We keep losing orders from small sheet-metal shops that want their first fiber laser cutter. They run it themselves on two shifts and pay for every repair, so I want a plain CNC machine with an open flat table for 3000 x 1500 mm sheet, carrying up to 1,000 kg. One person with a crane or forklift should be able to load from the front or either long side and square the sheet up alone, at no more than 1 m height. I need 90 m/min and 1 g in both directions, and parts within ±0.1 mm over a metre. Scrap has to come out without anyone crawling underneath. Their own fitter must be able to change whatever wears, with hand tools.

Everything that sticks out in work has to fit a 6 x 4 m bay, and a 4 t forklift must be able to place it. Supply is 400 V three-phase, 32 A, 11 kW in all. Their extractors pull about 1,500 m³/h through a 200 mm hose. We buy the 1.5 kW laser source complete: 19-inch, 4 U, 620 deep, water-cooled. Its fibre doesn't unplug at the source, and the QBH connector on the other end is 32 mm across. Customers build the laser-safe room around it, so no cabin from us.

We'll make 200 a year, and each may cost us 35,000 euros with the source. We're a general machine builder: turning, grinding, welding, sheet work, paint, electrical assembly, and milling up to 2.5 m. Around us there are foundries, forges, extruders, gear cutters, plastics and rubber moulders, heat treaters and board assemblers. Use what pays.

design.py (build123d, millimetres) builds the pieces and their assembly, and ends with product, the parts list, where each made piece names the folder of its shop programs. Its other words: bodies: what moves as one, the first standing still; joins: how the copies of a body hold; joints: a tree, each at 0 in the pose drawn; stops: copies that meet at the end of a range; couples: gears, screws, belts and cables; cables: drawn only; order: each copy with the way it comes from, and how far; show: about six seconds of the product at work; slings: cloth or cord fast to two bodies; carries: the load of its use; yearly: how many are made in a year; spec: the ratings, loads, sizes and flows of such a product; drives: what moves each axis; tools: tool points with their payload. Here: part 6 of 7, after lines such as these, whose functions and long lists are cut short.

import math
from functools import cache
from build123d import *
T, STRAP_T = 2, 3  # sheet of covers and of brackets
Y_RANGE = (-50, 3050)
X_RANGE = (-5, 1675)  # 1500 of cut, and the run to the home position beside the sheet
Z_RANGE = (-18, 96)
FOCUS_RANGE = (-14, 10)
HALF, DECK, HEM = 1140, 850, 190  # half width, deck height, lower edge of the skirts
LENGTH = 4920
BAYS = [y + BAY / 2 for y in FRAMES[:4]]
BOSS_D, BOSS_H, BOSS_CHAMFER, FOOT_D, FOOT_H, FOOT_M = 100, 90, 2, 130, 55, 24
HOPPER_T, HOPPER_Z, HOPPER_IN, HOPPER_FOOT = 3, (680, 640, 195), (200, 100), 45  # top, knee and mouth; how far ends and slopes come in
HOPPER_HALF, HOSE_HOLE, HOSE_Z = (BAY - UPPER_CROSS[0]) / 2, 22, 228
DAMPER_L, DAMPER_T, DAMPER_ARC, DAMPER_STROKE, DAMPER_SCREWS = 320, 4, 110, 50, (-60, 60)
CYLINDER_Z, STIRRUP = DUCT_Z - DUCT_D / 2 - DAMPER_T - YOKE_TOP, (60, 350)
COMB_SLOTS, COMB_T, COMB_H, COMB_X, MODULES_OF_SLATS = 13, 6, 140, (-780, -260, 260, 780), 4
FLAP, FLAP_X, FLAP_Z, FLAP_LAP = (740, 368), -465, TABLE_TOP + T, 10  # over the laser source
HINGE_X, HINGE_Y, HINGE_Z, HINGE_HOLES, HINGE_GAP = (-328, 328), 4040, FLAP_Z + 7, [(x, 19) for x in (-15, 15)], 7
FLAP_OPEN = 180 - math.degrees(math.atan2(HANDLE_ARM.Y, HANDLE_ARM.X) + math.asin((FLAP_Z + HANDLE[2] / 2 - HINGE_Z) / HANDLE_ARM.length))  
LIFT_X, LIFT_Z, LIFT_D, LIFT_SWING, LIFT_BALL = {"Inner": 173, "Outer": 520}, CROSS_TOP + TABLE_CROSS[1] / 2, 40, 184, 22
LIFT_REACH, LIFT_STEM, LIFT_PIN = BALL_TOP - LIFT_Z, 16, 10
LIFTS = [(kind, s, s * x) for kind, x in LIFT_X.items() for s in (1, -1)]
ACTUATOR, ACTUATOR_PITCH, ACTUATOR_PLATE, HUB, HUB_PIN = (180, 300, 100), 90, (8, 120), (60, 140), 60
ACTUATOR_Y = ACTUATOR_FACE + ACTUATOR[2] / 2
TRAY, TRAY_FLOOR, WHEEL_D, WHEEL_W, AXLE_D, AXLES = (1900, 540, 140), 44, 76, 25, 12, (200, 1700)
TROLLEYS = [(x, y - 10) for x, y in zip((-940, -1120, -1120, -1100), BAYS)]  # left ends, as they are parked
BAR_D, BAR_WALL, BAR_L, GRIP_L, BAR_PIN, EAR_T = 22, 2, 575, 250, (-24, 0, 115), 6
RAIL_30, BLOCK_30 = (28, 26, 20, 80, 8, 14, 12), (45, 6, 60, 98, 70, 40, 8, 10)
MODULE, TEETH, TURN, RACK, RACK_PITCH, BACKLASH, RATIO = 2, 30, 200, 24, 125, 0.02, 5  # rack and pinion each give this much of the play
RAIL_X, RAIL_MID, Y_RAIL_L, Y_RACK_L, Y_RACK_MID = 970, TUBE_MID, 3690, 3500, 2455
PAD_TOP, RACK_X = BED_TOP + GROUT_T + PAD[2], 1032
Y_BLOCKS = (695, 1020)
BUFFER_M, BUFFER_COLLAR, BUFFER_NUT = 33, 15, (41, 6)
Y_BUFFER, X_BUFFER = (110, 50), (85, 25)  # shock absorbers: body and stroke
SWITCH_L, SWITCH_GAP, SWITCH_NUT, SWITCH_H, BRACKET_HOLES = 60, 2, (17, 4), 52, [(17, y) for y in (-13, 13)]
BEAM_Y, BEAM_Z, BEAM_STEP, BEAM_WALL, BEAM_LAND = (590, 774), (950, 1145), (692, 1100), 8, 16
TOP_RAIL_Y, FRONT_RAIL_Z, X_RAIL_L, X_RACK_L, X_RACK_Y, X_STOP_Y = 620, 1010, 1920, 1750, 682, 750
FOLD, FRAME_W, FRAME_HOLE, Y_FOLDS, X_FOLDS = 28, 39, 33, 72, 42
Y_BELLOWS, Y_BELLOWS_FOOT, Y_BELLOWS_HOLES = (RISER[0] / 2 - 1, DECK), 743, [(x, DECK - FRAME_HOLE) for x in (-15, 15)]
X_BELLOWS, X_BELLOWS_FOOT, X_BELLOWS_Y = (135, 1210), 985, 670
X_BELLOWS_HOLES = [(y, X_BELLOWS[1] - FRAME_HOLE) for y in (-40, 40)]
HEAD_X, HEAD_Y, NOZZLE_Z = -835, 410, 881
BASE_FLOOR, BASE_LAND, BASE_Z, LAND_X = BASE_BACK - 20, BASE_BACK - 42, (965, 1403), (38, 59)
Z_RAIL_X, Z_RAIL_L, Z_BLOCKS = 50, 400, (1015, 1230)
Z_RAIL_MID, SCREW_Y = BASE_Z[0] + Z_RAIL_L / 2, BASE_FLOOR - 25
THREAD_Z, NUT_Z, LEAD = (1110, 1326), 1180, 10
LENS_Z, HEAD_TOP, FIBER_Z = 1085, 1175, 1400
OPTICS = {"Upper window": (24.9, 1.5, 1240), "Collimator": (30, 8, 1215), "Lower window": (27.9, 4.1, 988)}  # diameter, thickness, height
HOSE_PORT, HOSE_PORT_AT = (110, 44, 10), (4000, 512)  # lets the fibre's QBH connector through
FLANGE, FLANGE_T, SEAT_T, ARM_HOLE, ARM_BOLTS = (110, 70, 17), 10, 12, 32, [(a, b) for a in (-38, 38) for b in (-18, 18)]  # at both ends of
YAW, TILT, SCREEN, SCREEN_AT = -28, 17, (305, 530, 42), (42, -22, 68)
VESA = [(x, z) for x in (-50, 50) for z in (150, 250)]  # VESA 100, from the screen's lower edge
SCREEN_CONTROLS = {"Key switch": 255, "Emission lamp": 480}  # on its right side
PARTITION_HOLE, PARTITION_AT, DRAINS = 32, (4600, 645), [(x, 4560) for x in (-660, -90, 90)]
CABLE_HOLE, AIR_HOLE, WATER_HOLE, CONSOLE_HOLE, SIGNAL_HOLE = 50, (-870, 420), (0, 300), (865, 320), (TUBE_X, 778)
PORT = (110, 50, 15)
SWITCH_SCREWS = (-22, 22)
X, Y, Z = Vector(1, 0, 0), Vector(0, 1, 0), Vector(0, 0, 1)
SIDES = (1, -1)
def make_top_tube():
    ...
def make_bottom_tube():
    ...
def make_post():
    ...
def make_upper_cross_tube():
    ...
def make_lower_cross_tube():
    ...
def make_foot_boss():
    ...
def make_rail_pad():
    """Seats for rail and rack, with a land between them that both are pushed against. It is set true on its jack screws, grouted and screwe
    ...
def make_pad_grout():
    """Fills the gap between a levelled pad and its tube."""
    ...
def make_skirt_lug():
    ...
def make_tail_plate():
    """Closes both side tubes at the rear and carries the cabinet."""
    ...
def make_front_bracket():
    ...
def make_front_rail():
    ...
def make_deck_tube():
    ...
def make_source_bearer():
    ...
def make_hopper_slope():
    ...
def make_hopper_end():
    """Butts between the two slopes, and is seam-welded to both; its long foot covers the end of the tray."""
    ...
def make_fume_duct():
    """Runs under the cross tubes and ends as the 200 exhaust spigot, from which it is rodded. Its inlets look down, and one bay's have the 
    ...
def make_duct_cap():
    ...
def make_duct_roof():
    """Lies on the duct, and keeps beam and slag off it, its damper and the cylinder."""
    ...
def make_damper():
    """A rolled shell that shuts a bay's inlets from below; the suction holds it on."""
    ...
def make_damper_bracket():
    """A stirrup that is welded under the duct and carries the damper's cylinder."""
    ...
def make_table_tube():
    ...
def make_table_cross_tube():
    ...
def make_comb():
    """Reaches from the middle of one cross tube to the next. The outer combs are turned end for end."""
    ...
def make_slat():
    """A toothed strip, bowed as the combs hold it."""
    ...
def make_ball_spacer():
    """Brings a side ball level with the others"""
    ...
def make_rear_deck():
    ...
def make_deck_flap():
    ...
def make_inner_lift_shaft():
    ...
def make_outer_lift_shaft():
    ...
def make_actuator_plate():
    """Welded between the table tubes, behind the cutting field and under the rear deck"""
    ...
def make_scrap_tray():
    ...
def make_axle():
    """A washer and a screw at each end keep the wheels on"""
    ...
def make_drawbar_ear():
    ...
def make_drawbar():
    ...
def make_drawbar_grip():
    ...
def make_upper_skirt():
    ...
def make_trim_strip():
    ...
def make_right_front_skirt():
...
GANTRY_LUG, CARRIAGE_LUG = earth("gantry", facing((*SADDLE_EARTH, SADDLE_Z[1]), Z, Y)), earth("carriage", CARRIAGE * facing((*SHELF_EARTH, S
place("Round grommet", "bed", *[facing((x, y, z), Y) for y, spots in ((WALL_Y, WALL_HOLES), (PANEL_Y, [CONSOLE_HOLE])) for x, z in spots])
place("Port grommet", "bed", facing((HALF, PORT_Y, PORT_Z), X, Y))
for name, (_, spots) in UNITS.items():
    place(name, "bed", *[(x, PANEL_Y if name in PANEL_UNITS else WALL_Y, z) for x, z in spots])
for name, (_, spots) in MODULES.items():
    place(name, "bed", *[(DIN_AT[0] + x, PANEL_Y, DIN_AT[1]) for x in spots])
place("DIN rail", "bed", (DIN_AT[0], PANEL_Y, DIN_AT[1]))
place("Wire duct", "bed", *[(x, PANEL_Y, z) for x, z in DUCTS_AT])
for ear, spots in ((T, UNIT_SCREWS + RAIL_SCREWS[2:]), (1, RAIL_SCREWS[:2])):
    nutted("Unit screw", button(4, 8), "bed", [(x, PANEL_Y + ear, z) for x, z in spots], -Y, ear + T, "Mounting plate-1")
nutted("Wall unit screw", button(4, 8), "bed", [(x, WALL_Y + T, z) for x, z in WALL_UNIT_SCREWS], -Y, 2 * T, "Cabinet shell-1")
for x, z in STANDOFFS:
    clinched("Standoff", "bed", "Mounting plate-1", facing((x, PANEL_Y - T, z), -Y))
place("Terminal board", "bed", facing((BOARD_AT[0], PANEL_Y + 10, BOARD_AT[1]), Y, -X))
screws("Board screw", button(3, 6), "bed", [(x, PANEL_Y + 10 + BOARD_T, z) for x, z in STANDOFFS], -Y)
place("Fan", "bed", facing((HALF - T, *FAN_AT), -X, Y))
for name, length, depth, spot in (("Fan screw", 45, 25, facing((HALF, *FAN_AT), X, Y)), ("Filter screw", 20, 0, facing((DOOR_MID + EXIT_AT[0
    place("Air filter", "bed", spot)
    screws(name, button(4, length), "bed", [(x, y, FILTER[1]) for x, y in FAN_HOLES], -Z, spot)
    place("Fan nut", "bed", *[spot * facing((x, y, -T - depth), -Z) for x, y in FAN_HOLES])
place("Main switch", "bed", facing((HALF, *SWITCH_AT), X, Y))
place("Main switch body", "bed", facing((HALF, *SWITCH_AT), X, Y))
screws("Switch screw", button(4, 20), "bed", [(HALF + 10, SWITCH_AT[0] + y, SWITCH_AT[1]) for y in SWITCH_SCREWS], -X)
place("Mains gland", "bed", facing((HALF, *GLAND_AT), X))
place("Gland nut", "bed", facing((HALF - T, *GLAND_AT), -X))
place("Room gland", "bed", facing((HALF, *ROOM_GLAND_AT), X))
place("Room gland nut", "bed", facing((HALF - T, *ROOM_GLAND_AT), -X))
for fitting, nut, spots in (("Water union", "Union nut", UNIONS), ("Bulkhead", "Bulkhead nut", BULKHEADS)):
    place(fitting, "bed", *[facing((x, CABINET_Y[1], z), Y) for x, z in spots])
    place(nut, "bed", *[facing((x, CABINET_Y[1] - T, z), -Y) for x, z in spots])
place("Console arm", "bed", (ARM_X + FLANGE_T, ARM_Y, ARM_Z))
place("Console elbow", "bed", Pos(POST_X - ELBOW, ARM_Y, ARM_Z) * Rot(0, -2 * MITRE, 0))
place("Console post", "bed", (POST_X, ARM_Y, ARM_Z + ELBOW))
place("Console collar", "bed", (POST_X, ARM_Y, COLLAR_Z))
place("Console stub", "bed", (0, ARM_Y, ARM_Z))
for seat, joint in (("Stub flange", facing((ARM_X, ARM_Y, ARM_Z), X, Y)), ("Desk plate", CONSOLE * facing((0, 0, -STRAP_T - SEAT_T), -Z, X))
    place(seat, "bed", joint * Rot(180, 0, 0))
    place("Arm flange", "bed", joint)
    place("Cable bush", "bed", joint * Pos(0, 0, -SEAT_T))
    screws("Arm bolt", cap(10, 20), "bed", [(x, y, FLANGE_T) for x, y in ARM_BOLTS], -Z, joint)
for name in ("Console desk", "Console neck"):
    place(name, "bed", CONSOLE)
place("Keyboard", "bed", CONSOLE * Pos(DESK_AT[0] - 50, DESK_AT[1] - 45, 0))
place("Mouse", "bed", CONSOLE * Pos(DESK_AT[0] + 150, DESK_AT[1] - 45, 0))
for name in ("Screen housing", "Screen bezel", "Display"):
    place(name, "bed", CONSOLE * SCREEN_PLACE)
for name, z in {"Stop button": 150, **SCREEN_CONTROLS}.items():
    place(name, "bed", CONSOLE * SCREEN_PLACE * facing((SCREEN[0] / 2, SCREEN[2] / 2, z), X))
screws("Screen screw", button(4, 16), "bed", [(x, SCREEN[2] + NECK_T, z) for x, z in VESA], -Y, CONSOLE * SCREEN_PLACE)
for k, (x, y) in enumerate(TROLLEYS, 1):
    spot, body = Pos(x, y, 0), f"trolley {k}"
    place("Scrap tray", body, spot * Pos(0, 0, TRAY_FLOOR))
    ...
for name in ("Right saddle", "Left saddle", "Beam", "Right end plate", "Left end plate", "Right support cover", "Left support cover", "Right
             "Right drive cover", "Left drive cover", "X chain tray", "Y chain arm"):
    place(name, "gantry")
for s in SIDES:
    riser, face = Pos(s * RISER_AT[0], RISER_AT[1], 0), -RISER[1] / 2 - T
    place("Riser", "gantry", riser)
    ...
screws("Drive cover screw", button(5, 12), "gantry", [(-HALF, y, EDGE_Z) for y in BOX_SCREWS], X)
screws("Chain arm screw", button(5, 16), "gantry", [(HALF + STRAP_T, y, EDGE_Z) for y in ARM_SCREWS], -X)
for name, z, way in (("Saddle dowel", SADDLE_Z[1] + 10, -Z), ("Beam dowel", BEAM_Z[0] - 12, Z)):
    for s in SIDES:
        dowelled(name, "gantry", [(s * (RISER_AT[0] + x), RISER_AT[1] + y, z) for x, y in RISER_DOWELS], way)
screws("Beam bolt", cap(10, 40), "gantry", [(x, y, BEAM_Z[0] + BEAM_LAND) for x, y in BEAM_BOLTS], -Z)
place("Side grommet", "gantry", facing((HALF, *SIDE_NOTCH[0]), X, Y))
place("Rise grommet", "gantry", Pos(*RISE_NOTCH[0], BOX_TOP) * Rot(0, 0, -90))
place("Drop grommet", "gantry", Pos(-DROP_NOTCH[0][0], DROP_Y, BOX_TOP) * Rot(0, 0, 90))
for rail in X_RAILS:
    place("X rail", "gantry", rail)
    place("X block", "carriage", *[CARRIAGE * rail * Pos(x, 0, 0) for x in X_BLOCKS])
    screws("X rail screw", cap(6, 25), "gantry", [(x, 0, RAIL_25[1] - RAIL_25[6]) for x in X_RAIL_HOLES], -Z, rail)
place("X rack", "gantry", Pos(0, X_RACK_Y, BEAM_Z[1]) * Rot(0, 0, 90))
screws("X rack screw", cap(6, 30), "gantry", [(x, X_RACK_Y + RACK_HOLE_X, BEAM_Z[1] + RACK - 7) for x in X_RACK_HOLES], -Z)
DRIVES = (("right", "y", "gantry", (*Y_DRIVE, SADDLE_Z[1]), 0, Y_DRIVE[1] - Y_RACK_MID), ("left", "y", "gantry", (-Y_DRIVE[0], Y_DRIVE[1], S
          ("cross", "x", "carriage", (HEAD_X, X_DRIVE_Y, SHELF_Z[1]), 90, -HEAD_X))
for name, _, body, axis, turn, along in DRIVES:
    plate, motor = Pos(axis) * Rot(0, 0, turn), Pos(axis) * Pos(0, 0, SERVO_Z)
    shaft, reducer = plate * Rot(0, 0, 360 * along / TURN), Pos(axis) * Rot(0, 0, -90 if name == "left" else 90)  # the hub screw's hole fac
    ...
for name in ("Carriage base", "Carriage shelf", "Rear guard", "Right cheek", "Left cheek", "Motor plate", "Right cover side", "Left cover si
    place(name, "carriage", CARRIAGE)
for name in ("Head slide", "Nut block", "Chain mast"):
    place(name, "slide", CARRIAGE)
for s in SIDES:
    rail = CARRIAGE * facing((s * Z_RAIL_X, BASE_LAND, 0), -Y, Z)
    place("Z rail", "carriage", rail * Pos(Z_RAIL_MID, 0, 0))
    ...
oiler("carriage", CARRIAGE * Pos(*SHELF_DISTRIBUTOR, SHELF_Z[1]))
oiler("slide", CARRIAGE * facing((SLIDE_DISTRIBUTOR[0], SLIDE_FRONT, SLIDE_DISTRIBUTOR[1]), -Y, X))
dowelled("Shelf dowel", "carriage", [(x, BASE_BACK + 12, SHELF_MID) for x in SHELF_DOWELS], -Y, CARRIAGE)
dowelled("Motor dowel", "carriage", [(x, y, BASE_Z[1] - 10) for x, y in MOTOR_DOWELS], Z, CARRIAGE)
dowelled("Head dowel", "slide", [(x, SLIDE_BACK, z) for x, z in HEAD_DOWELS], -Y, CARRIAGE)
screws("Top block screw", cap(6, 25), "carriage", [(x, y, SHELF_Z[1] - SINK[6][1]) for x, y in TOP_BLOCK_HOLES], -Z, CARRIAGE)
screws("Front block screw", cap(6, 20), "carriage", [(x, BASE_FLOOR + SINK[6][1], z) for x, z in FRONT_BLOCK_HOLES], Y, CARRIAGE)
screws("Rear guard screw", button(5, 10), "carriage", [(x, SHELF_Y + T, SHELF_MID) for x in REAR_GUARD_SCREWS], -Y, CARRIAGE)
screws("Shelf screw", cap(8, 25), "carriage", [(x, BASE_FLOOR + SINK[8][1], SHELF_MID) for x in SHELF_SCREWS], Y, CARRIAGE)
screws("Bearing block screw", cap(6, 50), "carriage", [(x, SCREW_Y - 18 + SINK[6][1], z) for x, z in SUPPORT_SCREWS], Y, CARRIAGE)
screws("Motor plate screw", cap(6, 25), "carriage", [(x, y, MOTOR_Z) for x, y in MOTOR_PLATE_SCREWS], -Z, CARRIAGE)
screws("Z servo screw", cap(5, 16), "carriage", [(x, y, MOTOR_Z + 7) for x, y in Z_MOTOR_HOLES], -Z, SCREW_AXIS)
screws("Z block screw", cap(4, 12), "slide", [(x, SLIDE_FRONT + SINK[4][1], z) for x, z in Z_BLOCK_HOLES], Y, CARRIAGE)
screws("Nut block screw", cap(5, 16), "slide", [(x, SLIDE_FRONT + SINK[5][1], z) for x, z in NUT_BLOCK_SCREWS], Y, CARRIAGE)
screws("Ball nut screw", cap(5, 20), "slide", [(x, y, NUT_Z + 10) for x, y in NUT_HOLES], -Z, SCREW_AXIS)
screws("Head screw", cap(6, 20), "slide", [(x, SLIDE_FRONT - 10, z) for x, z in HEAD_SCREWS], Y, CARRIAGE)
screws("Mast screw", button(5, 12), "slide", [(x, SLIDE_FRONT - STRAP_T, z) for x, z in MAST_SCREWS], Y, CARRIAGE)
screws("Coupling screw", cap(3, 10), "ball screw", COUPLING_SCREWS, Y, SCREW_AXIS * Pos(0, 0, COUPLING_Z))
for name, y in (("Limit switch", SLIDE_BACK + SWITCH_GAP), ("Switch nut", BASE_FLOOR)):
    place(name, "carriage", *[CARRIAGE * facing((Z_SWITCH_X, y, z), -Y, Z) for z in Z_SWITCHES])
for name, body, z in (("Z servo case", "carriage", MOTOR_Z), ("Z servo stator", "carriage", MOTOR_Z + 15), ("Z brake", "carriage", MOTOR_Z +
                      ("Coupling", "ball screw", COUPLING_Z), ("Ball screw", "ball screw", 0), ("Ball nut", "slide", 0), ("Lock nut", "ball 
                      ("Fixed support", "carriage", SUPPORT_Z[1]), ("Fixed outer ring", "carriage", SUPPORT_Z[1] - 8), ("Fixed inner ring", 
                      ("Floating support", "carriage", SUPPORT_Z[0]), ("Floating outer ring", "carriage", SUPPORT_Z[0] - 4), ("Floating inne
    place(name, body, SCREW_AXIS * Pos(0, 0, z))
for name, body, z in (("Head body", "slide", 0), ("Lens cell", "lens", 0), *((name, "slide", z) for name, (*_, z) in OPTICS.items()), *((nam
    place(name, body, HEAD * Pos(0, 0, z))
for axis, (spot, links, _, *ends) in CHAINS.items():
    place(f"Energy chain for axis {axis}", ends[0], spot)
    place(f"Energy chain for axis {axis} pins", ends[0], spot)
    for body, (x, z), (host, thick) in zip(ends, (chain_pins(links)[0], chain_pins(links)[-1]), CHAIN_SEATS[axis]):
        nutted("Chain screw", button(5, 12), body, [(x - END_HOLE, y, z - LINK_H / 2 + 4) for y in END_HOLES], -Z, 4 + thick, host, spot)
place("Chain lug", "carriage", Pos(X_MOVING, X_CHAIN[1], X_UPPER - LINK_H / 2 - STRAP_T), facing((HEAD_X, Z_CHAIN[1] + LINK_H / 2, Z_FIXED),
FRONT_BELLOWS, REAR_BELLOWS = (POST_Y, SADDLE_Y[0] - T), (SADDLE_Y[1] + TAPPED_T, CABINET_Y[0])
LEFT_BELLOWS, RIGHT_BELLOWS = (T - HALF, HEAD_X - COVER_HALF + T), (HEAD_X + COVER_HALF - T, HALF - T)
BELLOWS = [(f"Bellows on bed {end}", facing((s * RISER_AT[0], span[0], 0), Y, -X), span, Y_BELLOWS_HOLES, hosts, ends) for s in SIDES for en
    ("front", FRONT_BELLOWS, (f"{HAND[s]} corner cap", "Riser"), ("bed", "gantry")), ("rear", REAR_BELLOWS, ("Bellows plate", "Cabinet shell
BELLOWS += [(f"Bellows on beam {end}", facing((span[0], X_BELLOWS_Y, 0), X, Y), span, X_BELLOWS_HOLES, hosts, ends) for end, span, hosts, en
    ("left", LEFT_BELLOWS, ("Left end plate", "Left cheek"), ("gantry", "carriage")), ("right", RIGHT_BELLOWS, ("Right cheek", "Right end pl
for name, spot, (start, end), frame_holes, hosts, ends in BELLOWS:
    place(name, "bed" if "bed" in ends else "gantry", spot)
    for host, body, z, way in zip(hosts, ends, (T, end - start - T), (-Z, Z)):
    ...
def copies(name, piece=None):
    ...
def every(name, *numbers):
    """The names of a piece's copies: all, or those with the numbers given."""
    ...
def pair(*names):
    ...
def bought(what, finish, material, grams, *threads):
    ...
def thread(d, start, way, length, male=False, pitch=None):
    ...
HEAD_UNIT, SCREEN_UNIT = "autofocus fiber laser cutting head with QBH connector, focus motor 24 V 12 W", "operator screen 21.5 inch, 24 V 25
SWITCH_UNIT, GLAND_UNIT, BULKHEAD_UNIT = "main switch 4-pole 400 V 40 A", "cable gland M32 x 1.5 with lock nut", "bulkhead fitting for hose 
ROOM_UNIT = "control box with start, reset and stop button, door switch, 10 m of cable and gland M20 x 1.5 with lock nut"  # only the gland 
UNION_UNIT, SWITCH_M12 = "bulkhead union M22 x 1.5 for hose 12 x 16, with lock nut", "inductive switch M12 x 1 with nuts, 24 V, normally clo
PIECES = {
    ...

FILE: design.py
    "DIN rail": bought("DIN rail 35 x 7.5", "zinc steel", "steel", 160), "Wire duct": bought("slotted wire duct 30 x 50", "#8d9094 plastic", "PVC", 200),
    "Standoff": bought("self-clinching standoff M3 x 12", "zinc steel", "steel", 1.7, thread(3, (0, 0, -T - 10), Z, 7)),
    "Fan": bought("fan 120 x 25, 24 V 5 W", "black plastic", "PBT-GF30", 150),
    "Main switch": bought(SWITCH_UNIT, "#c0281e plastic", "PA6 V0", 60), "Main switch body": bought(SWITCH_UNIT, "black plastic", "PA6 V0", 180, *[thread(4, (x, 0, -T), -Z, 12) for x in SWITCH_SCREWS]),
    "Mains gland": bought(GLAND_UNIT, "black plastic", "PA6", 25, thread(32, (0, 0, 0), -Z, 12, True, 1.5)), "Gland nut": bought(GLAND_UNIT, "black plastic", "PA6", 4, thread(32, (0, 0, 0), Z, 5, pitch=1.5)),
    "Room gland": bought(ROOM_UNIT, "black plastic", "PA6", 10, thread(20, (0, 0, 0), -Z, 10, True, 1.5)), "Room gland nut": bought(ROOM_UNIT, "black plastic", "PA6", 2, thread(20, (0, 0, 0), Z, 5, pitch=1.5)),
    "Water union": bought(UNION_UNIT, "brass", "brass", 95, thread(22, (0, 0, 0), -Z, 22, True, 1.5)), "Union nut": bought(UNION_UNIT, "brass", "brass", 10, thread(22, (0, 0, 0), Z, 5, pitch=1.5)),
    "Bulkhead": bought(BULKHEAD_UNIT, "nickel", "brass", 45, thread(16, (0, 0, 0), -Z, 22, True, 1.5)), "Bulkhead nut": bought(BULKHEAD_UNIT, "nickel", "brass", 5, thread(16, (0, 0, 0), Z, 5, pitch=1.5)),
    "Screen housing": bought(SCREEN_UNIT, "aluminium", "aluminium", 4200, *[thread(4, (x, SCREEN[2], z), -Y, 10) for x, z in VESA]), "Screen bezel": bought(SCREEN_UNIT, "black plastic", "ABS", 100),
    "Display": bought(SCREEN_UNIT, "#7f8a96 plastic", "glass", 1030), "Stop button": bought(SCREEN_UNIT, "#c0281e plastic", "PA6", 40),
    **{name: bought(SCREEN_UNIT, finish, "PA6", 25) for name, finish in zip(SCREEN_CONTROLS, ("black plastic", "#e8a01c plastic"))},
}

BODIES = {}
for name, spots in AT.items():
    for k, (body, _) in enumerate(spots, 1):
        BODIES.setdefault(body, []).append(f"{name}-{k}")


def joined(how, first, *others):
    """Joins each copy of a list to its share of each of the other lists."""
    return [[name, other[k * len(other) // len(first)], how] for other in others for k, name in enumerate(first)]


def each_to(how, first, second):
    return [[a, b, how] for a in first for b in second]


def one(*names):
    return [f"{name}-1" for name in names]


# The bed is too large for any machine of the shop, and stays as welded; its four rail pads are milled singly and set in one line and plane on it
JOINS = [
    *joined("weld", every("Post"), every("Top tube"), every("Bottom tube")), *joined("weld", every("Foot boss"), every("Bottom tube")),
    *each_to("weld", every("Upper cross tube"), every("Top tube")), *each_to("weld", every("Lower cross tube"), every("Bottom tube")),
    *(join for name in ("Skirt lug", "Hopper end") for join in joined("weld", every(name), every("Top tube"))),
    *joined("weld", every("Tail plate"), every("Top tube"), every("Bottom tube")), *each_to("weld", every("Source bearer"), every("Lower cross tube", 5, 6)),
    *joined("weld", every("Hopper slope"), every("Upper cross tube", 1, 2, 3, 4, 2, 3, 4, 5)), *each_to("weld", one("Fume duct"), every("Upper cross tube", 2, 4, 6) + one("Duct cap")),
    *each_to("weld", every("Front bracket"), one("Upper cross tube", "Lower cross tube", "Deck tube") + every("Front rail")),
    *each_to("weld", every("Table cross tube"), every("Table tube")), *joined("weld", every("Comb"), every("Table cross tube")[:-1], every("Table cross tube")[1:]),
    *(join for k in range(len(BAYS)) for join in each_to("weld", every("Hopper slope")[k::len(BAYS)], every("Hopper end")[k::len(BAYS)])),
    *each_to("weld", every("Duct roof") + every("Damper bracket"), one("Fume duct")), *each_to("weld", one("Actuator plate"), every("Table tube")),
    *joined("glue", every("Pad grout"), every("Rail pad"), every("Top tube")), *joined("glue", every("Door gasket"), every("Cabinet door")),
    *(join for k in range(MODULES_OF_SLATS) for join in each_to("rests", every("Slat")[k * COMB_SLOTS:][:COMB_SLOTS], every("Comb")[4 * k:][:4])),
    *joined("weld", every("Plinth end"), one(*pair("trim wing"))), *joined("weld", one(*pair("corner")), one(*pair("corner cap"))), *each_to("weld", one("Cabinet shell"), one(*pair("cabinet end")) + every("Partition")),
    *each_to("weld", one("Console stub"), every("Front bracket", 3, 4) + one("Stub flange")), *each_to("weld", one("Console arm"), one("Arm flange", "Console elbow")),
    ["Console post-1", "Arm flange-2", "weld"], *each_to("weld", one("Console elbow"), one("Console post", "Console collar")), *each_to("weld", one("Desk plate"), one("Console desk", "Console neck")),
    *joined("weld", every("Axle"), every("Scrap tray")), *joined("weld", every("Drawbar ear"), every("Scrap tray")), *joined("weld", every("Drawbar grip"), every("Drawbar")),
    ["Chain lug-1", "Left cover side-1", "weld"], ["Chain lug-2", "Cover roof-1", "weld"], *(join for name in ("Hood strip", "Roof lug") for join in joined("weld", every(name), one(*pair("cover side")))),
    *each_to("weld", one("Hood"), one("Hood top") + every("Hood rim")),
    *joined("clamp", one("Side grommet", "Rise grommet", "Drop grommet"), one("Right drive cover", "Right drive cover", "Left drive cover")),
    *(join for name, host in (("Shelf dowel", "Carriage shelf"), ("Motor dowel", "Carriage base"), ("Head dowel", "Head slide"), ("Lift pin", "Lift hub")) for join in joined("press", every(name), every(host))),
    *joined("press", every("Saddle dowel"), every("Riser")), *joined("press", every("Beam dowel"), every("Riser")),  # m6 in H7 only tap in; blind holes on both sides shut them in
    *joined("press", every("Diamond pin"), 2 * every("Riser") + one("Carriage shelf", "Carriage base", "Head slide")),
    *each_to("snap", [name for kind in MODULES for name in every(kind)], one("DIN rail")), *each_to("clamp", one("Coupling"), one("Ball screw", "Z servo rotor")), *joined("clamp", every("Reducer input"), every("Servo rotor")),
    *(join for host, kinds in CLINCHED.items() for name, numbers in kinds.items() for join in each_to("crimp", every(name, *numbers), [host])), *each_to("rests", one("Keyboard", "Mouse"), one("Console desk")),
    *joined("press", every("Cable bush"), one("Stub flange", "Desk plate")),
    ["Floating inner ring-1", "Ball screw-1", "press"],  # a light fit on the screw's ground journal, with a circlip that isn't drawn
]


# ---------------------------------------------------------------- Axes
def slide(name, on, moves, at, axis, span, **more):
    return {"name": name, "type": "slide", "on": on, "moves": moves, "at": list(at), "axis": list(axis), "range": list(span), **more}


def hinge(name, on, at, axis=Z, **more):
    return {"name": name, "type": "hinge", "on": on, "moves": name, "at": list(at), "axis": list(axis), **more}


LIFTERS, DAMPERS = ([f"{name} {k}" for k, _ in enumerate(places, 1)] for name, places in (("lift", LIFTS), ("damper", BAYS)))
JOINTS = [
    slide("y", "bed", "gantry", (RAIL_X, Y_BLOCKS[0], PAD_TOP), Y, Y_RANGE), slide("x", "gantry", "carriage", (HEAD_X, TOP_RAIL_Y, BEAM_Z[1]), X, X_RANGE),
    slide("z", "carriage", "slide", (HEAD_X, BASE_LAND, Z_BLOCKS[0]), Z, Z_RANGE), slide("focus", "slide", "lens", (HEAD_X, HEAD_Y, LENS_Z), Z, FOCUS_RANGE),
    *(hinge(f"{name} {shaft}", body, axis) for name, _, body, axis, *_ in DRIVES for shaft in ("pinion", "rotor")), hinge("ball screw", "carriage", (HEAD_X, SCREW_Y, THREAD_Z[1])),
    *(hinge(name, "bed", (x, ACTUATOR_Y, LIFT_Z), Y * s, range=[0, LIFT_SWING]) for name, (_, s, x) in zip(LIFTERS, LIFTS)),
    *(slide(name, "bed", name, (0, y, CYLINDER_Z), -Z, (0, DAMPER_STROKE)) for name, y in zip(DAMPERS, BAYS)),
    hinge("flap", "bed", (FLAP_X, HINGE_Y, HINGE_Z), X, range=[0, int(FLAP_OPEN)], holds_by=one("Hinge knuckle", "Hinge leaf")),
    # The trolleys roll on the floor on wheels that turn on their axles, and no track guides them
    *(slide(f"trolley {k}", "bed", f"trolley {k}", (x, y, WHEEL_D / 2), -X, (0, TRAY[0] + HALF + x), loose=True) for k, (x, y) in enumerate(TROLLEYS, 1)),
    *(hinge(f"drawbar {k}", f"trolley {k}", Vector(x, y, 0) + Vector(BAR_PIN), Y, slack=True) for k, (x, y) in enumerate(TROLLEYS, 1)),
]
END_STOPS = [
    *({"joint": "y", "at": at, "between": between} for at, between in zip(Y_RANGE, (one("Buffer", "Right support cover"), ["Buffer-2", "Bellows plate-1"]))),
    *({"joint": "x", "at": at, "between": between} for at, between in zip(X_RANGE, (["X buffer-1", "Striker-2"], ["X buffer-2", "Striker-1"]))),
    *({"joint": "z", "at": at, "between": between} for at, between in zip(Z_RANGE, (one("Nut block", "Floating support"), one("Head slide", "Motor plate")))),
    *({"joint": "focus", "at": at, "between": one("Lens cell", "Head body")} for at in FOCUS_RANGE),
    *({"joint": name, "at": at, "between": [f"Lift hub-{k}", f"Lift actuator-{k}"]} for k, name in enumerate(LIFTERS, 1) for at in (0, LIFT_SWING)),
    *({"joint": name, "at": at, "between": between} for k, name in enumerate(DAMPERS, 1) for at, between in ((0, [f"Damper-{k}", "Fume duct-1"]), (DAMPER_STROKE, [f"Damper piston-{k}", f"Damper cylinder-{k}"]))),
    *({"joint": "flap", "at": at, "between": one(name, "Rear deck")} for at, name in ((0, "Deck flap"), (int(FLAP_OPEN), "Flap handle"))),
]
COUPLES = [
    *({"follows": f"{name} pinion", "drive": joint, "ratio": way * 360 / TURN, "between": between, "unit": True}
      for (name, joint, *_), way, between in zip(DRIVES, (1, -1, -1), (one("Y pinion", "Y rack"), ["Y pinion-2", "Y rack-2"], one("X pinion", "X rack")))),
    *({"follows": f"{name} rotor", "drive": f"{name} pinion", "ratio": RATIO, "between": [f"Reducer input-{k}", f"Reducer output-{k}"], "unit": True} for k, (name, *_) in enumerate(DRIVES, 1)),
    {"follows": "ball screw", "drive": "z", "ratio": -360 / LEAD, "between": one("Ball screw", "Ball nut"), "unit": True},
]
# Rack drives: 8.3 N m (23 peak) x 5 x 0.95 on a pinion of 31.8 radius, 2500 rpm. Z: 1.27 N m (3.8 peak) x 0.9 on a lead of 10, 3000 rpm.
# With the rotors, 1 g asks 3730 N of Y for 0.17 s, 1270 N of X and 460 N of Z.
# Y's figures are those of its two servos together, though "by" names the right one only
MOTORS = [
    {"joint": "y", "by": one("Servo stator", "Servo rotor"), "rated": 2470, "peak": 6860, "speed": 1660}, {"joint": "x", "by": ["Servo stator-3", "Servo rotor-3"], "rated": 1235, "peak": 3430, "speed": 1660},
    {"joint": "z", "by": one("Z servo stator", "Z servo rotor"), "rated": 715, "peak": 2140, "speed": 500, "brake": True}, {"joint": "focus", "by": one("Head body", "Lens cell"), "rated": 40, "peak": 80, "speed": 100},
    *({"joint": name, "by": [f"Lift actuator-{k}", f"Lift hub-{k}"], "rated": 180, "peak": 180, "speed": 120} for k, name in enumerate(LIFTERS, 1)),
    *({"joint": name, "by": [f"Damper cylinder-{k}", f"Damper piston-{k}"], "rated": 480, "peak": 480, "speed": 200} for k, name in enumerate(DAMPERS, 1)),
]


# ---------------------------------------------------------------- Order of assembly
def put(way, travel, *kinds):
    """One step for each kind of piece, or for each list of copies."""
    return [{"put": every(kind) if isinstance(kind, str) else kind, "from": list(way), "travel": travel} for kind in kinds]


def axial(travel, name, *numbers):
    """Copies that go in along their own z, one step for each direction."""
    ways = {}
    for copy in every(name, *numbers):
        ways.setdefault(tuple(round(c, 4) + 0 for c in Plane(AT[name][int(copy.split("-")[-1]) - 1][1]).z_dir), []).append(copy)
    return [step for way, names in ways.items() for step in put(way, travel, names)]


def screw_in(name, *numbers):
    return axial(SCREWS[name][2] + 14, name, *numbers)


def share(name, k, parts):
    """The numbers of the k-th of equal parts of a piece's copies."""
    size = len(AT[name]) // parts
    return range((k - 1) * size + 1, k * size + 1)


def group(name, steps, way, travel, first=None):
    """What is built aside and then put in; first is a short move before the way out."""
    move = {"path": [list(first), list(way * travel)]} if first else {"from": list(way), "travel": travel}
    return [{"group": name, "steps": steps}, {"put": ["@" + name], **move}]


def clinch(host):
    return [step for name, numbers in CLINCHED[host].items() for step in axial(14, name, *numbers)]


def with_nuts(way, travel, host, *more):
    """A sheet piece gets its clinch nuts, and any further steps, on the bench."""
    return group(host.lower(), [*put(way, 50, [host]), *clinch(host), *more], way, travel)


def earthing(k, travel):
    return [step for name in ("Earth lock washer", "Earth lug", "Earth stud") for step in axial(travel, name, k)]


def limit_switch(k):
    steps = [*put(Z, 50, every("Switch bracket", k)), *axial(SWITCH_L + 5, "Limit switch", k), *axial(SWITCH_L, "Switch nut", 2 * k - 1, 2 * k)]
    return [*group(f"switch {k}", steps, Z, 100), *screw_in("Bracket screw", 2 * k - 1, 2 * k)]


def sideways(travel, *kinds):
    """The right half of the copies from the right, the left half from the left."""
    return [step for kind in kinds for k, s in enumerate(SIDES, 1) for step in put(X * s, travel, every(kind, *share(kind, k, 2)) if kind in AT else one(pair(kind)[k - 1]))]

def rack_drive(k, pinion, away):
    def these(*names):
        return [f"{name}-{k}" for name in names]

    steps = [*put(Z, 100, these("Drive plate"), these("Reducer housing", "Reducer output", "Reducer input")), *screw_in("Reducer screw", *share("Reducer screw", k, 3)),
             *put(Plane(AT["Pinion key"][k - 1][1]).x_dir, 20, these("Pinion key")), *put(-Z, 40, [pinion], these("Pinion washer")), *screw_in("Pinion screw", k),
             *put(Z, 60, these("Servo case", "Servo stator", "Servo rotor")), *screw_in("Servo screw", *share("Servo screw", k, 3)), *axial(85, "Hub screw", k)]
    return [*group(f"drive {k}", steps, Z, 250, away * 6), *axial(20, "Mesh washer", *share("Mesh washer", k, 3)), *screw_in("Mesh screw", *share("Mesh screw", k, 3))]


def hopper(k):
    steps = [*put(Z, 50, every("Hopper slope")[k::len(BAYS)]), *(step for s, end in zip(SIDES, every("Hopper end")[k::len(BAYS)]) for step in put(X * s, 250, [end]))]
    return group(f"hopper {k + 1}", steps, Z, 700)


def damper(k):
    """The shell is dropped beside the duct and lifted under it; then the cylinder is slid onto its bracket."""
    aside = [list(X * 300), list(Z * 600)]
    return [{"put": every("Damper", k), "path": [list(-Z * 60), *aside]}, {"put": every("Damper cylinder", k) + every("Damper piston", k), "path": aside}]


def lift_balls():
    return [step for k in share("Lift ball", 1, 1) for step in group(f"lift ball {k}", [*put(Z, 50, every("Lift ball", k)), *put(Z, 60, every("Lift ball nut", k))], -Z, 60)]


def inside_end(*kinds):
    """Through the door's opening, and behind its flange to the cabinet's right end."""
    return [{"put": kind, "path": [list(-X * 60), list(Y * 350)]} for kind in kinds]


def distributor(k):
    return [*axial(30, "Oil distributor", k), *screw_in("Distributor screw", 2 * k - 1, 2 * k)]


def cover_side(k):
    """Gets its lugs, strip and studs on the bench, and goes on from the side."""
    s, host = SIDES[k - 1], f"{HAND[SIDES[k - 1]]} cover side-1"
    steps = [*put(-X * s, 40, every("Hood strip", k), every("Roof lug", *share("Roof lug", k, 2))), *(with_nuts(-X, 120, "Chain lug-1") if s < 0 else [])]
    return group(host.lower(), [*put(Z, 50, [host]), *axial(20, "Cover stud", *share("Cover stud", k, 2)), *steps], Z, 700, X * s * 26)


def trolley(k):
    def these(name):
        return every(name, *share(name, k, len(TROLLEYS)))

    steps = [*put(Z, 50, these("Scrap tray")), *put(-Z, 50, these("Axle")), *put(-X, 60, these("Drawbar ear")),
             *(step for name in ("Wheel", "Axle washer", "Axle screw") for step in axial(60, name, *share(name, k, len(TROLLEYS)))), *put(-X, 60, these("Drawbar"), these("Drawbar grip")),
             *screw_in("Drawbar bolt", k), *axial(25, "Drawbar nut", k)]
    return group(f"scrap trolley {k}", steps, -X, 2200)


# Screws on the gantry, the carriage, the shafts and the axles go in with medium threadlocker; a drawbar's lock nut is left just free of its ears.
# Cables and hoses are laid into the opened chains, trays and notches, and clipped down, before lids and roof go on; no cover of gantry or head is threaded on them. They have no steps here
ORDER = [
    # The welded bed, its feet and its dampers
    *put(Z, 700, "Bottom tube", "Lower cross tube", "Source bearer", "Post", "Top tube", "Upper cross tube"), *(step for k in range(len(BAYS)) for step in hopper(k)),
    *put(Y, LENGTH, "Fume duct"), *put(-Y, 100, "Duct cap"), *put(Z, 200, "Duct roof"), *put(-Z, 180, "Damper bracket"),
    *put(-Z, 100, "Foot boss"), *put(Z, 150, "Skirt lug"), *put(Y, 50, "Tail plate"), *put(-Y, 300, "Front bracket", "Front rail"), *put(Z, 60, "Deck tube"), *put(X, 850, "Console stub", "Stub flange"),
    *(step for k in share("Foot", 1, 1) for step in group(f"foot {k}", put(Z, 130, every("Foot", k), every("Foot nut", k)), -Z, 100)),
    *axial(15, "Hose grommet"), *(step for k in share("Damper", 1, 1) for step in damper(k)), *screw_in("Cylinder screw"), *axial(160, "Damper screw"),
    # With the bed level on its feet, the pads are set on their jack screws by level and straightedge, to 0.03 in height, line and gauge; their screws are drawn tight once the grout is hard
    *(step for k in share("Rail pad", 1, 1) for step in group(f"pad {k}", [*put(Z, 50, every("Rail pad", k)), *axial(30, "Pad jack screw", *share("Pad jack screw", k, 4))], Z, 150)),
    *screw_in("Pad screw"), *({"put": [bed], "in_place": "poured"} for bed in every("Pad grout")),
    *put(Z, 50, "Y rail", "Y rack"), *screw_in("Y rail screw"), *screw_in("Y rack screw"), *put(-Y, 600, "Y block"),
    *put(Z, 100, every("End stop", 1, 2, 3, 4)), *screw_in("Stop screw", *range(1, 9)), *axial(Y_BUFFER[0], "Buffer"), *axial(Y_BUFFER[0], "Buffer nut", 1, 2, 3, 4), *limit_switch(1), *limit_switch(2), *limit_switch(5),
    # Laser source, and the table with its loading aid
    *put(Z, 500, "Laser source"), *axial(500, "Source screw"),
    *group("table", [*put(Z, 160, "Table tube", "Table cross tube", "Actuator plate", *(every("Comb", *share("Comb", k, MODULES_OF_SLATS)) for k in range(1, MODULES_OF_SLATS + 1))),
                     *put(Y, 30, "Flange bearing"), *screw_in("Flange bearing screw"), *put(-Y, 3400, "Inner lift shaft", "Outer lift shaft"), *put(Y, 160, every("Lift actuator") + every("Lift hub")),
                     *screw_in("Actuator screw"), *put(Z, 80, "Lift pin"), *lift_balls()], Z, 350),
    *axial(180, "Table washer"), *axial(180, "Table bolt"), *put(Z, 100, "Slat", "Ball spacer", "Side ball"), *screw_in("Side ball screw"), *with_nuts(Z, 100, "Rear deck-1"), *screw_in("Rear deck screw"),
    *with_nuts(Z, 100, "Deck flap-1", *put(Z, 30, "Flap handle"), *screw_in("Handle screw")), *put(Z, 30, every("Hinge leaf") + every("Hinge knuckle")), *screw_in("Hinge screw"),
    # Cabinet
    *group("cabinet", [*put(Y, 50, "Cabinet shell"), *(step for k, s in enumerate(SIDES, 1) for step in with_nuts(X * s, 1000, f"Partition-{k}", *axial(20, "Partition grommet", k))), *clinch("Cabinet shell-1"),
                       *(step for s in SIDES for step in with_nuts(X * s, 60, f"{HAND[s]} cabinet end-1")), *axial(20, "Round grommet", 1, 2, 3, 4), *axial(20, "Port grommet")], Y, 500),
    *screw_in("Cabinet bolt"), *earthing(1, 330), *put(Y, 350, *WALL_UNITS), *axial(200, "Wall unit screw"),
    *group("panel", [*put(Y, 50, "Mounting plate"), *clinch("Mounting plate-1"), *put(Y, 50, "DIN rail", "Wire duct", *PANEL_UNITS, "Terminal board", every("Round grommet", 5)),
                     *axial(200, "Unit screw"), *screw_in("Board screw"), *put(Y, 200, *MODULES)], Y, 500), *screw_in("Panel screw"),
    *inside_end(one("Fan")), *axial(20, "Air filter", 1), *screw_in("Fan screw"), *inside_end(*([nut] for nut in every("Fan nut", 1, 2, 3, 4))), *put(X, 40, "Main switch", "Mains gland", "Room gland"),
    *inside_end(one("Main switch body"), one("Gland nut"), one("Room gland nut")), *screw_in("Switch screw"),
    *group("service panel", [*put(Y, 50, "Service panel", "Water union", "Bulkhead"), *put(-Y, 40, "Union nut", "Bulkhead nut")], Y, 200),
    *group("right door", [*put(Y, 50, one("Cabinet door"), every("Air filter", 2)), *screw_in("Filter screw"), *axial(15, "Fan nut", 5, 6, 7, 8), *put(-Y, 20, one("Door gasket"))], Y, 50),
    *group("left door", [*put(Y, 50, every("Cabinet door", 2)), *put(-Y, 20, every("Door gasket", 2))], Y, 50), *put(Y, 50, "Door lock washer"), *screw_in("Door screw"),
    # Skirts, front and console
    *sideways(120, "front skirt"), *(step for skirt in every("Right middle skirt") for step in with_nuts(X, 120, skirt)), *with_nuts(X, 120, "Right rear skirt-1", *axial(20, "Hose port grommet")),
    *put(-X, 120, "Left middle skirt", "Left rear skirt"), *screw_in("Hem screw"), *sideways(40, "Trim strip"), *put(-Y, 100, "Plinth"),
    *(step for k, wing in enumerate(pair("trim wing"), 1) for step in group(wing.lower(), [*put(-Y, 50, every("Plinth end", k)), *put(Y, 50, wing)], -Y, 500)),
    *screw_in("Plinth screw"), *screw_in("Trim screw"), *sideways(80, "Upper skirt"),
    *put(-Y, 100, "Front panel"), *screw_in("Front screw"), *put(Z, 150, "Front band", "Front deck", "Deck ball"), *screw_in("Deck ball screw"),
    *(step for corner, lid in zip(pair("corner"), pair("corner cap")) for step in group(corner.lower(), [*put(Z, 150, lid), *clinch(lid + "-1"), *put(-Z, 150, corner)], -Y, 500, Z * 8)),
    *screw_in("Sill screw"), *screw_in("Corner screw"), *axial(30, "Cable bush", 1),
    *group("post", [*put(Z, 50, "Console arm", "Console elbow", "Console post"), *put(-X, 50, one("Arm flange")), *put(Z, 720, "Console collar", every("Arm flange", 2))], X, 600), *screw_in("Arm bolt", *share("Arm bolt", 1, 2)),
    *group("desk", [*put(Z, 100, "Desk plate", "Console desk", "Console neck"), *axial(30, "Cable bush", 2)], Z, 100), *screw_in("Arm bolt", *share("Arm bolt", 2, 2)),
    *put(Plane(CONSOLE * SCREEN_PLACE).y_dir * -1, 60, one("Screen housing", "Screen bezel", "Display", "Stop button", *SCREEN_CONTROLS)), *screw_in("Screen screw"), *put(Z, 20, "Keyboard", "Mouse"),
    # Gantry: the saddles float on their blocks until the beam's dowels have set them apart, and are screwed down only then
    *(step for k, saddle in enumerate(pair("saddle"), 1) for step in group(f"saddle {k}", [
        *put(Z, 50, every("Riser", k), every("Beam dowel", k), every("Diamond pin", k + 2)), *put(-Z, 50, every("Saddle dowel", k), every("Diamond pin", k), saddle), *screw_in("Riser screw", *share("Riser screw", k, 2)),
        *put(-Z, 50, every("Side guard", k), every("Cover strip", k)), *screw_in("Side guard screw", *share("Side guard screw", k, 2)), *screw_in("Strip screw", *share("Strip screw", k, 2)), *distributor(k),
        *put(-X * SIDES[k - 1], 250, pair("support cover")[k - 1]), *with_nuts(-X * SIDES[k - 1], 100, f"{pair('drive box wall')[k - 1]}-1"), *screw_in("Support screw", *share("Support screw", k, 2))], Z, 400)),
    *earthing(2, 30), *put(Z, 50, "Beam"), *axial(220, "Beam bolt"), *axial(400, "Saddle screw", *range(1, 5), *range(9, 13)), *({"put": every("Saddle screw", k), "path": [list(Z * 80), list(Y * 250)]} for k in (*range(5, 9), *range(13, 17))),
    *axial(40, "X rail"), *screw_in("X rail screw"), *put(Z, 40, "X rack"), *screw_in("X rack screw"), *put(-X, 420, "X block"),
    *put(Z, 100, every("End stop", 5, 6)), *screw_in("Stop screw", *range(9, 13)), *axial(X_BUFFER[0], "X buffer"), *axial(X_BUFFER[0], "Buffer nut", 5, 6), *limit_switch(3), *limit_switch(4),
    *(step for s in SIDES for step in with_nuts(X * s, 120, f"{HAND[s]} end plate-1")), *screw_in("End plate screw"), *rack_drive(1, "Y pinion-1", X), *rack_drive(2, "Y pinion-2", -X),
    # Carriage, Z slide and head
    *group("shelf", [*put(Z, 60, "Carriage shelf"), *put(-Z, 60, "Striker"), *screw_in("Striker screw"), *put(Y, 50, "Rear guard"), *screw_in("Rear guard screw"), *earthing(3, 30),
                     *distributor(3), *axial(30, "Shelf dowel"), *axial(30, "Diamond pin", 5)], Z, 150), *screw_in("Top block screw"),
    *put(-Y, 100, "Carriage base"), *screw_in("Front block screw"), *screw_in("Shelf screw"), *rack_drive(3, "X pinion-1", Y),
    *put(-Y, 40, "Z rail"), *screw_in("Z rail screw"), *axial(30, "Limit switch", 6, 7), *axial(SWITCH_L, "Switch nut", 11, 12), *put(Z, 450, "Z block"),
    *group("screw", [*put(Z, 50, one("Ball screw", "Ball nut")), *put(-Z, 120, "Nut block"), *screw_in("Ball nut screw"), *put(Z, 70, one("Fixed support", "Fixed outer ring", "Fixed inner ring"), "Lock nut", "Coupling"),
                     *put(-Z, 30, one("Floating support", "Floating outer ring", "Floating inner ring"))], -Y, 100),
    *screw_in("Bearing block screw"), *put(Z, 60, "Motor dowel", every("Diamond pin", 6), "Motor plate"), *screw_in("Motor plate screw"), *put(Z, 60, one("Z servo case", "Z servo stator", "Z brake", "Z servo rotor")), *screw_in("Z servo screw"), *axial(40, "Coupling screw"),
    *put(-Y, 60, "Head slide"), *screw_in("Z block screw"), *screw_in("Nut block screw"), *with_nuts(-Y, 100, "Chain mast-1"), *screw_in("Mast screw"), *distributor(4), *axial(30, "Head dowel"), *axial(30, "Diamond pin", 7),
    *put(-Y, 150, one("Head body", "Lens cell", *OPTICS, "Nozzle", "Ceramic ring", "Nozzle nut", "Fiber connector")), *screw_in("Head screw"), *put(Z, 450, one(*pair("cheek"))), *screw_in("Cheek screw"),
    # Bellows: their frames drop over the screws, which are then tightened from under the lifted folds
    *put(Y, 50, "Bellows plate"), *screw_in("Bellows plate screw"), *axial(80, "Bellows screw"), *axial(80, "Long bellows screw"), *axial(80, "Bellows nut"),
    *put(Z, 250, *dict.fromkeys(name for name, *_ in BELLOWS)),
    # Covers of gantry and carriage
    *put(-Y, 50, "Spark plate"), *screw_in("Spark plate screw"), *with_nuts(Z, 50, "X chain tray-1"), *screw_in("X tray screw"),
    *with_nuts(Z, 400, "Right drive cover-1", *put(-Z, 100, "Side grommet"), *put(-X, 180, "Rise grommet")), *with_nuts(Z, 400, "Left drive cover-1", *put(X, 220, "Drop grommet")),
    *screw_in("Drive cover screw"), *screw_in("Cover top screw"), *axial(30, "Vent plate"), *screw_in("Vent screw"), *with_nuts(X, 50, "Y chain arm-1"), *screw_in("Chain arm screw"),
    *cover_side(1), *cover_side(2), *axial(15, "Cover nut"), *axial(30, "Hatch"), *screw_in("Hatch screw"),
    *group("roof", [*put(Z, 50, "Cover roof"), *with_nuts(Z, 100, "Chain lug-2")], Z, 350), *put(Z, 50, "Roof lid"), *screw_in("Roof screw"),
    # Chains, hood and trolleys
    *with_nuts(X, 50, "Y chain tray-1"), *with_nuts(X, 50, "Cable duct-1"), *screw_in("Y tray screw"),
    *(step for axis, way, travel in (("Y", -Y, 1900), ("X", -X, 1200), ("Z", Z, 600)) for step in put(way, travel, one(f"Energy chain for axis {axis}", f"Energy chain for axis {axis} pins"))), *screw_in("Chain screw"),
    {"put": one("Duct lid"), "path": [list(X * 20), list(Z * 100)]}, *screw_in("Duct lid screw"), *group("hood", [*put(Z, 50, "Hood", "Hood top"), *put(-Z, 30, "Hood rim")], -Y, 200), *screw_in("Hood screw"), *(step for k in share("Scrap tray", 1, 1) for step in trolley(k)),
]

if __name__ == "__main__":
    assembly = Compound(children=[
        *copies("Bellows on bed front", make_bellows(Y_BELLOWS, Y_BELLOWS_FOOT, FRONT_BELLOWS[1] - FRONT_BELLOWS[0], Y_FOLDS, Y_BELLOWS_HOLES)),  # Bellows on bed front
        *copies("Bellows on bed rear", make_bellows(Y_BELLOWS, Y_BELLOWS_FOOT, REAR_BELLOWS[1] - REAR_BELLOWS[0], Y_FOLDS, Y_BELLOWS_HOLES)),  # Bellows on bed rear
        *copies("Bellows on beam left", make_bellows(X_BELLOWS, X_BELLOWS_FOOT, LEFT_BELLOWS[1] - LEFT_BELLOWS[0], X_FOLDS, X_BELLOWS_HOLES)),  # Bellows on beam left
        *copies("Bellows on beam right", make_bellows(X_BELLOWS, X_BELLOWS_FOOT, RIGHT_BELLOWS[1] - RIGHT_BELLOWS[0], X_FOLDS, X_BELLOWS_HOLES)),  # Bellows on beam right
        *copies("Top tube", make_top_tube()),  # Top tube
        *copies("Bottom tube", make_bottom_tube()),  # Bottom tube
        *copies("Post", make_post()),  # Post
        *copies("Foot boss", make_foot_boss()),  # Foot boss
        *copies("Foot", make_foot()),  # Foot
        *copies("Foot nut", make_nut(FOOT_M, 36, 21.5)),  # Foot nut
        *copies("Rail pad", make_rail_pad()),  # Rail pad
        *copies("Pad grout", make_pad_grout()),  # Pad grout
        *copies("Skirt lug", make_skirt_lug()),  # Skirt lug
        *copies("Tail plate", make_tail_plate()),  # Tail plate
        *copies("Source bearer", make_source_bearer()),  # Source bearer
        *copies("Hopper slope", make_hopper_slope()),  # Hopper slope
        *copies("Hopper end", make_hopper_end()),  # Hopper end
        *copies("Table tube", make_table_tube()),  # Table tube
        *copies("Y rail", make_rail(RAIL_30, Y_RAIL_L)),  # Y rail
        *copies("Y block", make_block(RAIL_30, BLOCK_30)),  # Y block
        *copies("Y rack", make_rack(Y_RACK_L)),  # Y rack
        *copies("Table washer", make_ring(8.4, 16, 1.6)),  # Table washer
        *copies("Upper cross tube", make_upper_cross_tube()),  # Upper cross tube
        *copies("Lower cross tube", make_lower_cross_tube()),  # Lower cross tube
        *copies("Front bracket", make_front_bracket()),  # Front bracket
        *copies("Front rail", make_front_rail()),  # Front rail
        *copies("Deck tube", make_deck_tube()),  # Deck tube
        *copies("Fume duct", make_fume_duct()),  # Fume duct
        *copies("Duct cap", make_duct_cap()),  # Duct cap
        *copies("Duct roof", make_duct_roof()),  # Duct roof
        *copies("Damper bracket", make_damper_bracket()),  # Damper bracket
        *copies("Damper", make_damper()),  # Damper
        *copies("Damper cylinder", make_damper_cylinder()),  # Damper cylinder
        *copies("Damper piston", make_damper_piston()),  # Damper piston
        *copies("Hose grommet", make_grommet(HOSE_HOLE, HOSE_HOLE, HOSE_HOLE / 2, HOPPER_T, 7)),  # Hose grommet
        *copies("Table cross tube", make_table_cross_tube()),  # Table cross tube
        *copies("Comb", make_comb()),  # Comb
        *copies("Slat", make_slat()),  # Slat
        *copies("Deck ball", make_ball_support()),  # Deck ball
        *copies("Side ball", make_ball_support()),  # Side ball
        *copies("Ball spacer", make_ball_spacer()),  # Ball spacer
        *copies("Actuator plate", make_actuator_plate()),  # Actuator plate
        *copies("Inner lift shaft", make_inner_lift_shaft()),  # Inner lift shaft
        *copies("Outer lift shaft", make_outer_lift_shaft()),  # Outer lift shaft
        *copies("Flange bearing", make_flange_bearing()),  # Flange bearing
        *copies("Lift ball", make_lift_ball()),  # Lift ball
        *copies("Lift ball nut", make_nut(LIFT_STEM, 24, 8)),  # Lift ball nut
        *copies("Lift actuator", make_lift_actuator()),  # Lift actuator
        *copies("Lift hub", make_lift_hub()),  # Lift hub
        *copies("Lift pin", make_dowel(LIFT_PIN, HUB[0])),  # Lift pin
        *copies("End stop", make_end_stop()),  # End stop
        *copies("Buffer", make_buffer(*Y_BUFFER)),  # Buffer
        *copies("X buffer", make_buffer(*X_BUFFER)),  # X buffer
        *copies("Buffer nut", make_nut(BUFFER_M, *BUFFER_NUT)),  # Buffer nut
        *copies("Switch bracket", make_switch_bracket()),  # Switch bracket
        *copies("Limit switch", make_barrel_switch()),  # Limit switch
        *copies("Switch nut", make_nut(12, *SWITCH_NUT)),  # Switch nut
        *copies("Rear deck", make_rear_deck()),  # Rear deck
        *copies("Deck flap", make_deck_flap()),  # Deck flap
        *copies("Hinge leaf", make_hinge_leaf()),  # Hinge leaf
        *copies("Hinge knuckle", make_hinge_knuckle()),  # Hinge knuckle
        *copies("Flap handle", make_flap_handle()),  # Flap handle
        *copies("Right front skirt", make_right_front_skirt()),  # Right front skirt
        *copies("Left front skirt", make_left_front_skirt()),  # Left front skirt
        *copies("Right middle skirt", make_right_middle_skirt()),  # Right middle skirt
        *copies("Left middle skirt", make_left_middle_skirt()),  # Left middle skirt
        *copies("Right rear skirt", make_right_rear_skirt()),  # Right rear skirt
        *copies("Left rear skirt", make_left_rear_skirt()),  # Left rear skirt
        *copies("Plinth", make_plinth()),  # Plinth
        *copies("Plinth end", make_plinth_end()),  # Plinth end
        *copies("Right trim wing", make_right_trim_wing()),  # Right trim wing
        *copies("Left trim wing", make_left_trim_wing()),  # Left trim wing
        *copies("Front panel", make_front_panel()),  # Front panel
        *copies("Front band", make_front_band()),  # Front band
        *copies("Front deck", make_front_deck()),  # Front deck
        *copies("Right corner", make_right_corner()),  # Right corner
        *copies("Left corner", make_left_corner()),  # Left corner
        *copies("Right corner cap", make_right_corner_cap()),  # Right corner cap
        *copies("Left corner cap", make_left_corner_cap()),  # Left corner cap
        *copies("Cabinet shell", make_cabinet_shell()),  # Cabinet shell
        *copies("Right cabinet end", make_right_cabinet_end()),  # Right cabinet end
        *copies("Left cabinet end", make_left_cabinet_end()),  # Left cabinet end
        *copies("Mounting plate", make_mounting_plate()),  # Mounting plate
        *copies("Upper skirt", make_upper_skirt()),  # Upper skirt
        *copies("Trim strip", make_trim_strip()),  # Trim strip
        *copies("Cabinet door", make_cabinet_door()),  # Cabinet door
        *copies("Door gasket", make_door_gasket()),  # Door gasket
        *copies("Partition", make_partition()),  # Partition
        *copies("Partition grommet", make_grommet(PARTITION_HOLE, PARTITION_HOLE, PARTITION_HOLE / 2)),  # Partition grommet
        *copies("Door lock washer", make_ring(5.3, 10, 0.6)),  # Door lock washer

        *copies("Clinch nut M5", make_clinch_nut(5)),  # Clinch nut M5
        *copies("Service panel", make_service_panel()),  # Service panel
        *copies("Y chain tray", make_y_chain_tray()),  # Y chain tray
        *copies("Cable duct", make_cable_duct()),  # Cable duct
        *copies("Duct lid", make_duct_lid()),  # Duct lid
        *copies("Hose port grommet", make_grommet(*HOSE_PORT)),  # Hose port grommet
        *copies("Laser source", make_laser_source()),  # Laser source
        *copies("Earth lock washer", make_ring(6.4, 11, 0.7)),  # Earth lock washer
        *copies("Earth lug", make_earth_lug()),  # Earth lug
        *copies("Round grommet", make_grommet(CABLE_HOLE, CABLE_HOLE, CABLE_HOLE / 2)),  # Round grommet
        *copies("Port grommet", make_grommet(*PORT)),  # Port grommet
        *copies("Servo drive", make_unit("Servo drive")),  # Servo drive
        *copies("Z servo drive", make_unit("Z servo drive")),  # Z servo drive
        *copies("Power supply", make_unit("Power supply")),  # Power supply
        *copies("Line filter", make_unit("Line filter")),  # Line filter
        *copies("Height controller", make_unit("Height controller")),  # Height controller
        *copies("Computer", make_unit("Computer")),  # Computer
        *copies("Gas valve block", make_unit("Gas valve block")),  # Gas valve block
        *copies("Lubricator", make_unit("Lubricator")),  # Lubricator
        *copies("Flow switch", make_unit("Flow switch")),  # Flow switch
        *copies("Air valve island", make_unit("Air valve island")),  # Air valve island
        *copies("Small breaker", make_module("Small breaker")),  # Small breaker
        *copies("Fuse terminals", make_module("Fuse terminals")),  # Fuse terminals
        *copies("Breaker", make_module("Breaker")),  # Breaker
        *copies("Contactor", make_module("Contactor")),  # Contactor
        *copies("Safety relay", make_module("Safety relay")),  # Safety relay
        *copies("Terminal strip", make_module("Terminal strip")),  # Terminal strip
        *copies("DIN rail", make_din_rail()),  # DIN rail
        *copies("Wire duct", make_wire_duct()),  # Wire duct
        *copies("Clinch nut M4", make_clinch_nut(4)),  # Clinch nut M4
        *copies("Standoff", make_standoff()),  # Standoff
        *copies("Terminal board", make_terminal_board()),  # Terminal board
        *copies("Fan", make_fan()),  # Fan
        *copies("Air filter", make_air_filter()),  # Air filter
        *copies("Fan nut", make_nut(4, 7, 5)),  # Fan nut
        *copies("Main switch", make_main_switch()),  # Main switch
        *copies("Main switch body", make_switch_body()),  # Main switch body
        *copies("Mains gland", make_panel_fitting(32, 36, 30, 12, 18)),  # Mains gland
        *copies("Gland nut", make_nut(32, 36, 5)),  # Gland nut
        *copies("Room gland", make_panel_fitting(20, 24, 25, 10, 8)),  # Room gland
        *copies("Room gland nut", make_nut(20, 24, 5)),  # Room gland nut
        *copies("Water union", make_panel_fitting(22, 27, 30, 22, 16)),  # Water union
        *copies("Union nut", make_nut(22, 27, 5)),  # Union nut
        *copies("Bulkhead", make_panel_fitting(16, 19, 20, 22, 8)),  # Bulkhead
        *copies("Bulkhead nut", make_nut(16, 19, 5)),  # Bulkhead nut
        *copies("Console arm", make_console_arm()),  # Console arm
        *copies("Console elbow", make_console_elbow()),  # Console elbow
        *copies("Console post", make_console_post()),  # Console post
        *copies("Console collar", make_console_collar()),  # Console collar
        *copies("Console stub", make_console_stub()),  # Console stub
        *copies("Stub flange", make_stub_flange()),  # Stub flange
        *copies("Arm flange", make_arm_flange()),  # Arm flange
        *copies("Cable bush", make_ring(ARM_HOLE - 4, ARM_HOLE + 0.6, SEAT_T + FLANGE_T)),  # Cable bush
        *copies("Desk plate", make_desk_plate()),  # Desk plate
        *copies("Console desk", make_console_desk()),  # Console desk
        *copies("Console neck", make_console_neck()),  # Console neck
        *copies("Keyboard", make_keyboard()),  # Keyboard
        *copies("Mouse", make_mouse()),  # Mouse
        *copies("Screen housing", make_screen_housing()),  # Screen housing
        *copies("Screen bezel", make_screen_bezel()),  # Screen bezel
        *copies("Display", make_display()),  # Display
        *copies("Stop button", make_stop_button()),  # Stop button
        *copies("Key switch", make_screen_control(6, key=True)),  # Key switch
        *copies("Emission lamp", make_screen_control(14)),  # Emission lamp
        *copies("Scrap tray", make_scrap_tray()),  # Scrap tray
        *copies("Axle", make_axle()),  # Axle
        *copies("Wheel", make_wheel()),  # Wheel
        *copies("Axle washer", make_ring(6.4, 18, 1.6)),  # Axle washer
        *copies("Drawbar ear", make_drawbar_ear()),  # Drawbar ear
        *copies("Drawbar nut", make_nut(8, 13, 9.2)),  # Drawbar nut
        *copies("Drawbar", make_drawbar()),  # Drawbar
        *copies("Drawbar grip", make_drawbar_grip()),  # Drawbar grip
        *copies("Right saddle", make_right_saddle()),  # Right saddle
        *copies("Left saddle", make_left_saddle()),  # Left saddle
        *copies("Beam", make_beam()),  # Beam
        *copies("Right end plate", make_right_end_plate()),  # Right end plate
        *copies("Left end plate", make_left_end_plate()),  # Left end plate
        *copies("Right support cover", make_right_support_cover()),  # Right support cover
        *copies("Left support cover", make_left_support_cover()),  # Left support cover
        *copies("Right drive box wall", make_right_drive_box_wall()),  # Right drive box wall
        *copies("Left drive box wall", make_left_drive_box_wall()),  # Left drive box wall
        *copies("Cover strip", make_cover_strip()),  # Cover strip
        *copies("Oil distributor", make_oil_distributor()),  # Oil distributor
        *copies("Right drive cover", make_right_drive_cover()),  # Right drive cover
        *copies("Left drive cover", make_left_drive_cover()),  # Left drive cover
        *copies("X chain tray", make_x_chain_tray()),  # X chain tray
        *copies("Y chain arm", make_y_chain_arm()),  # Y chain arm
        *copies("Riser", make_riser()),  # Riser
        *copies("Spark plate", make_spark_plate()),  # Spark plate
        *copies("Bellows plate", make_bellows_plate()),  # Bellows plate
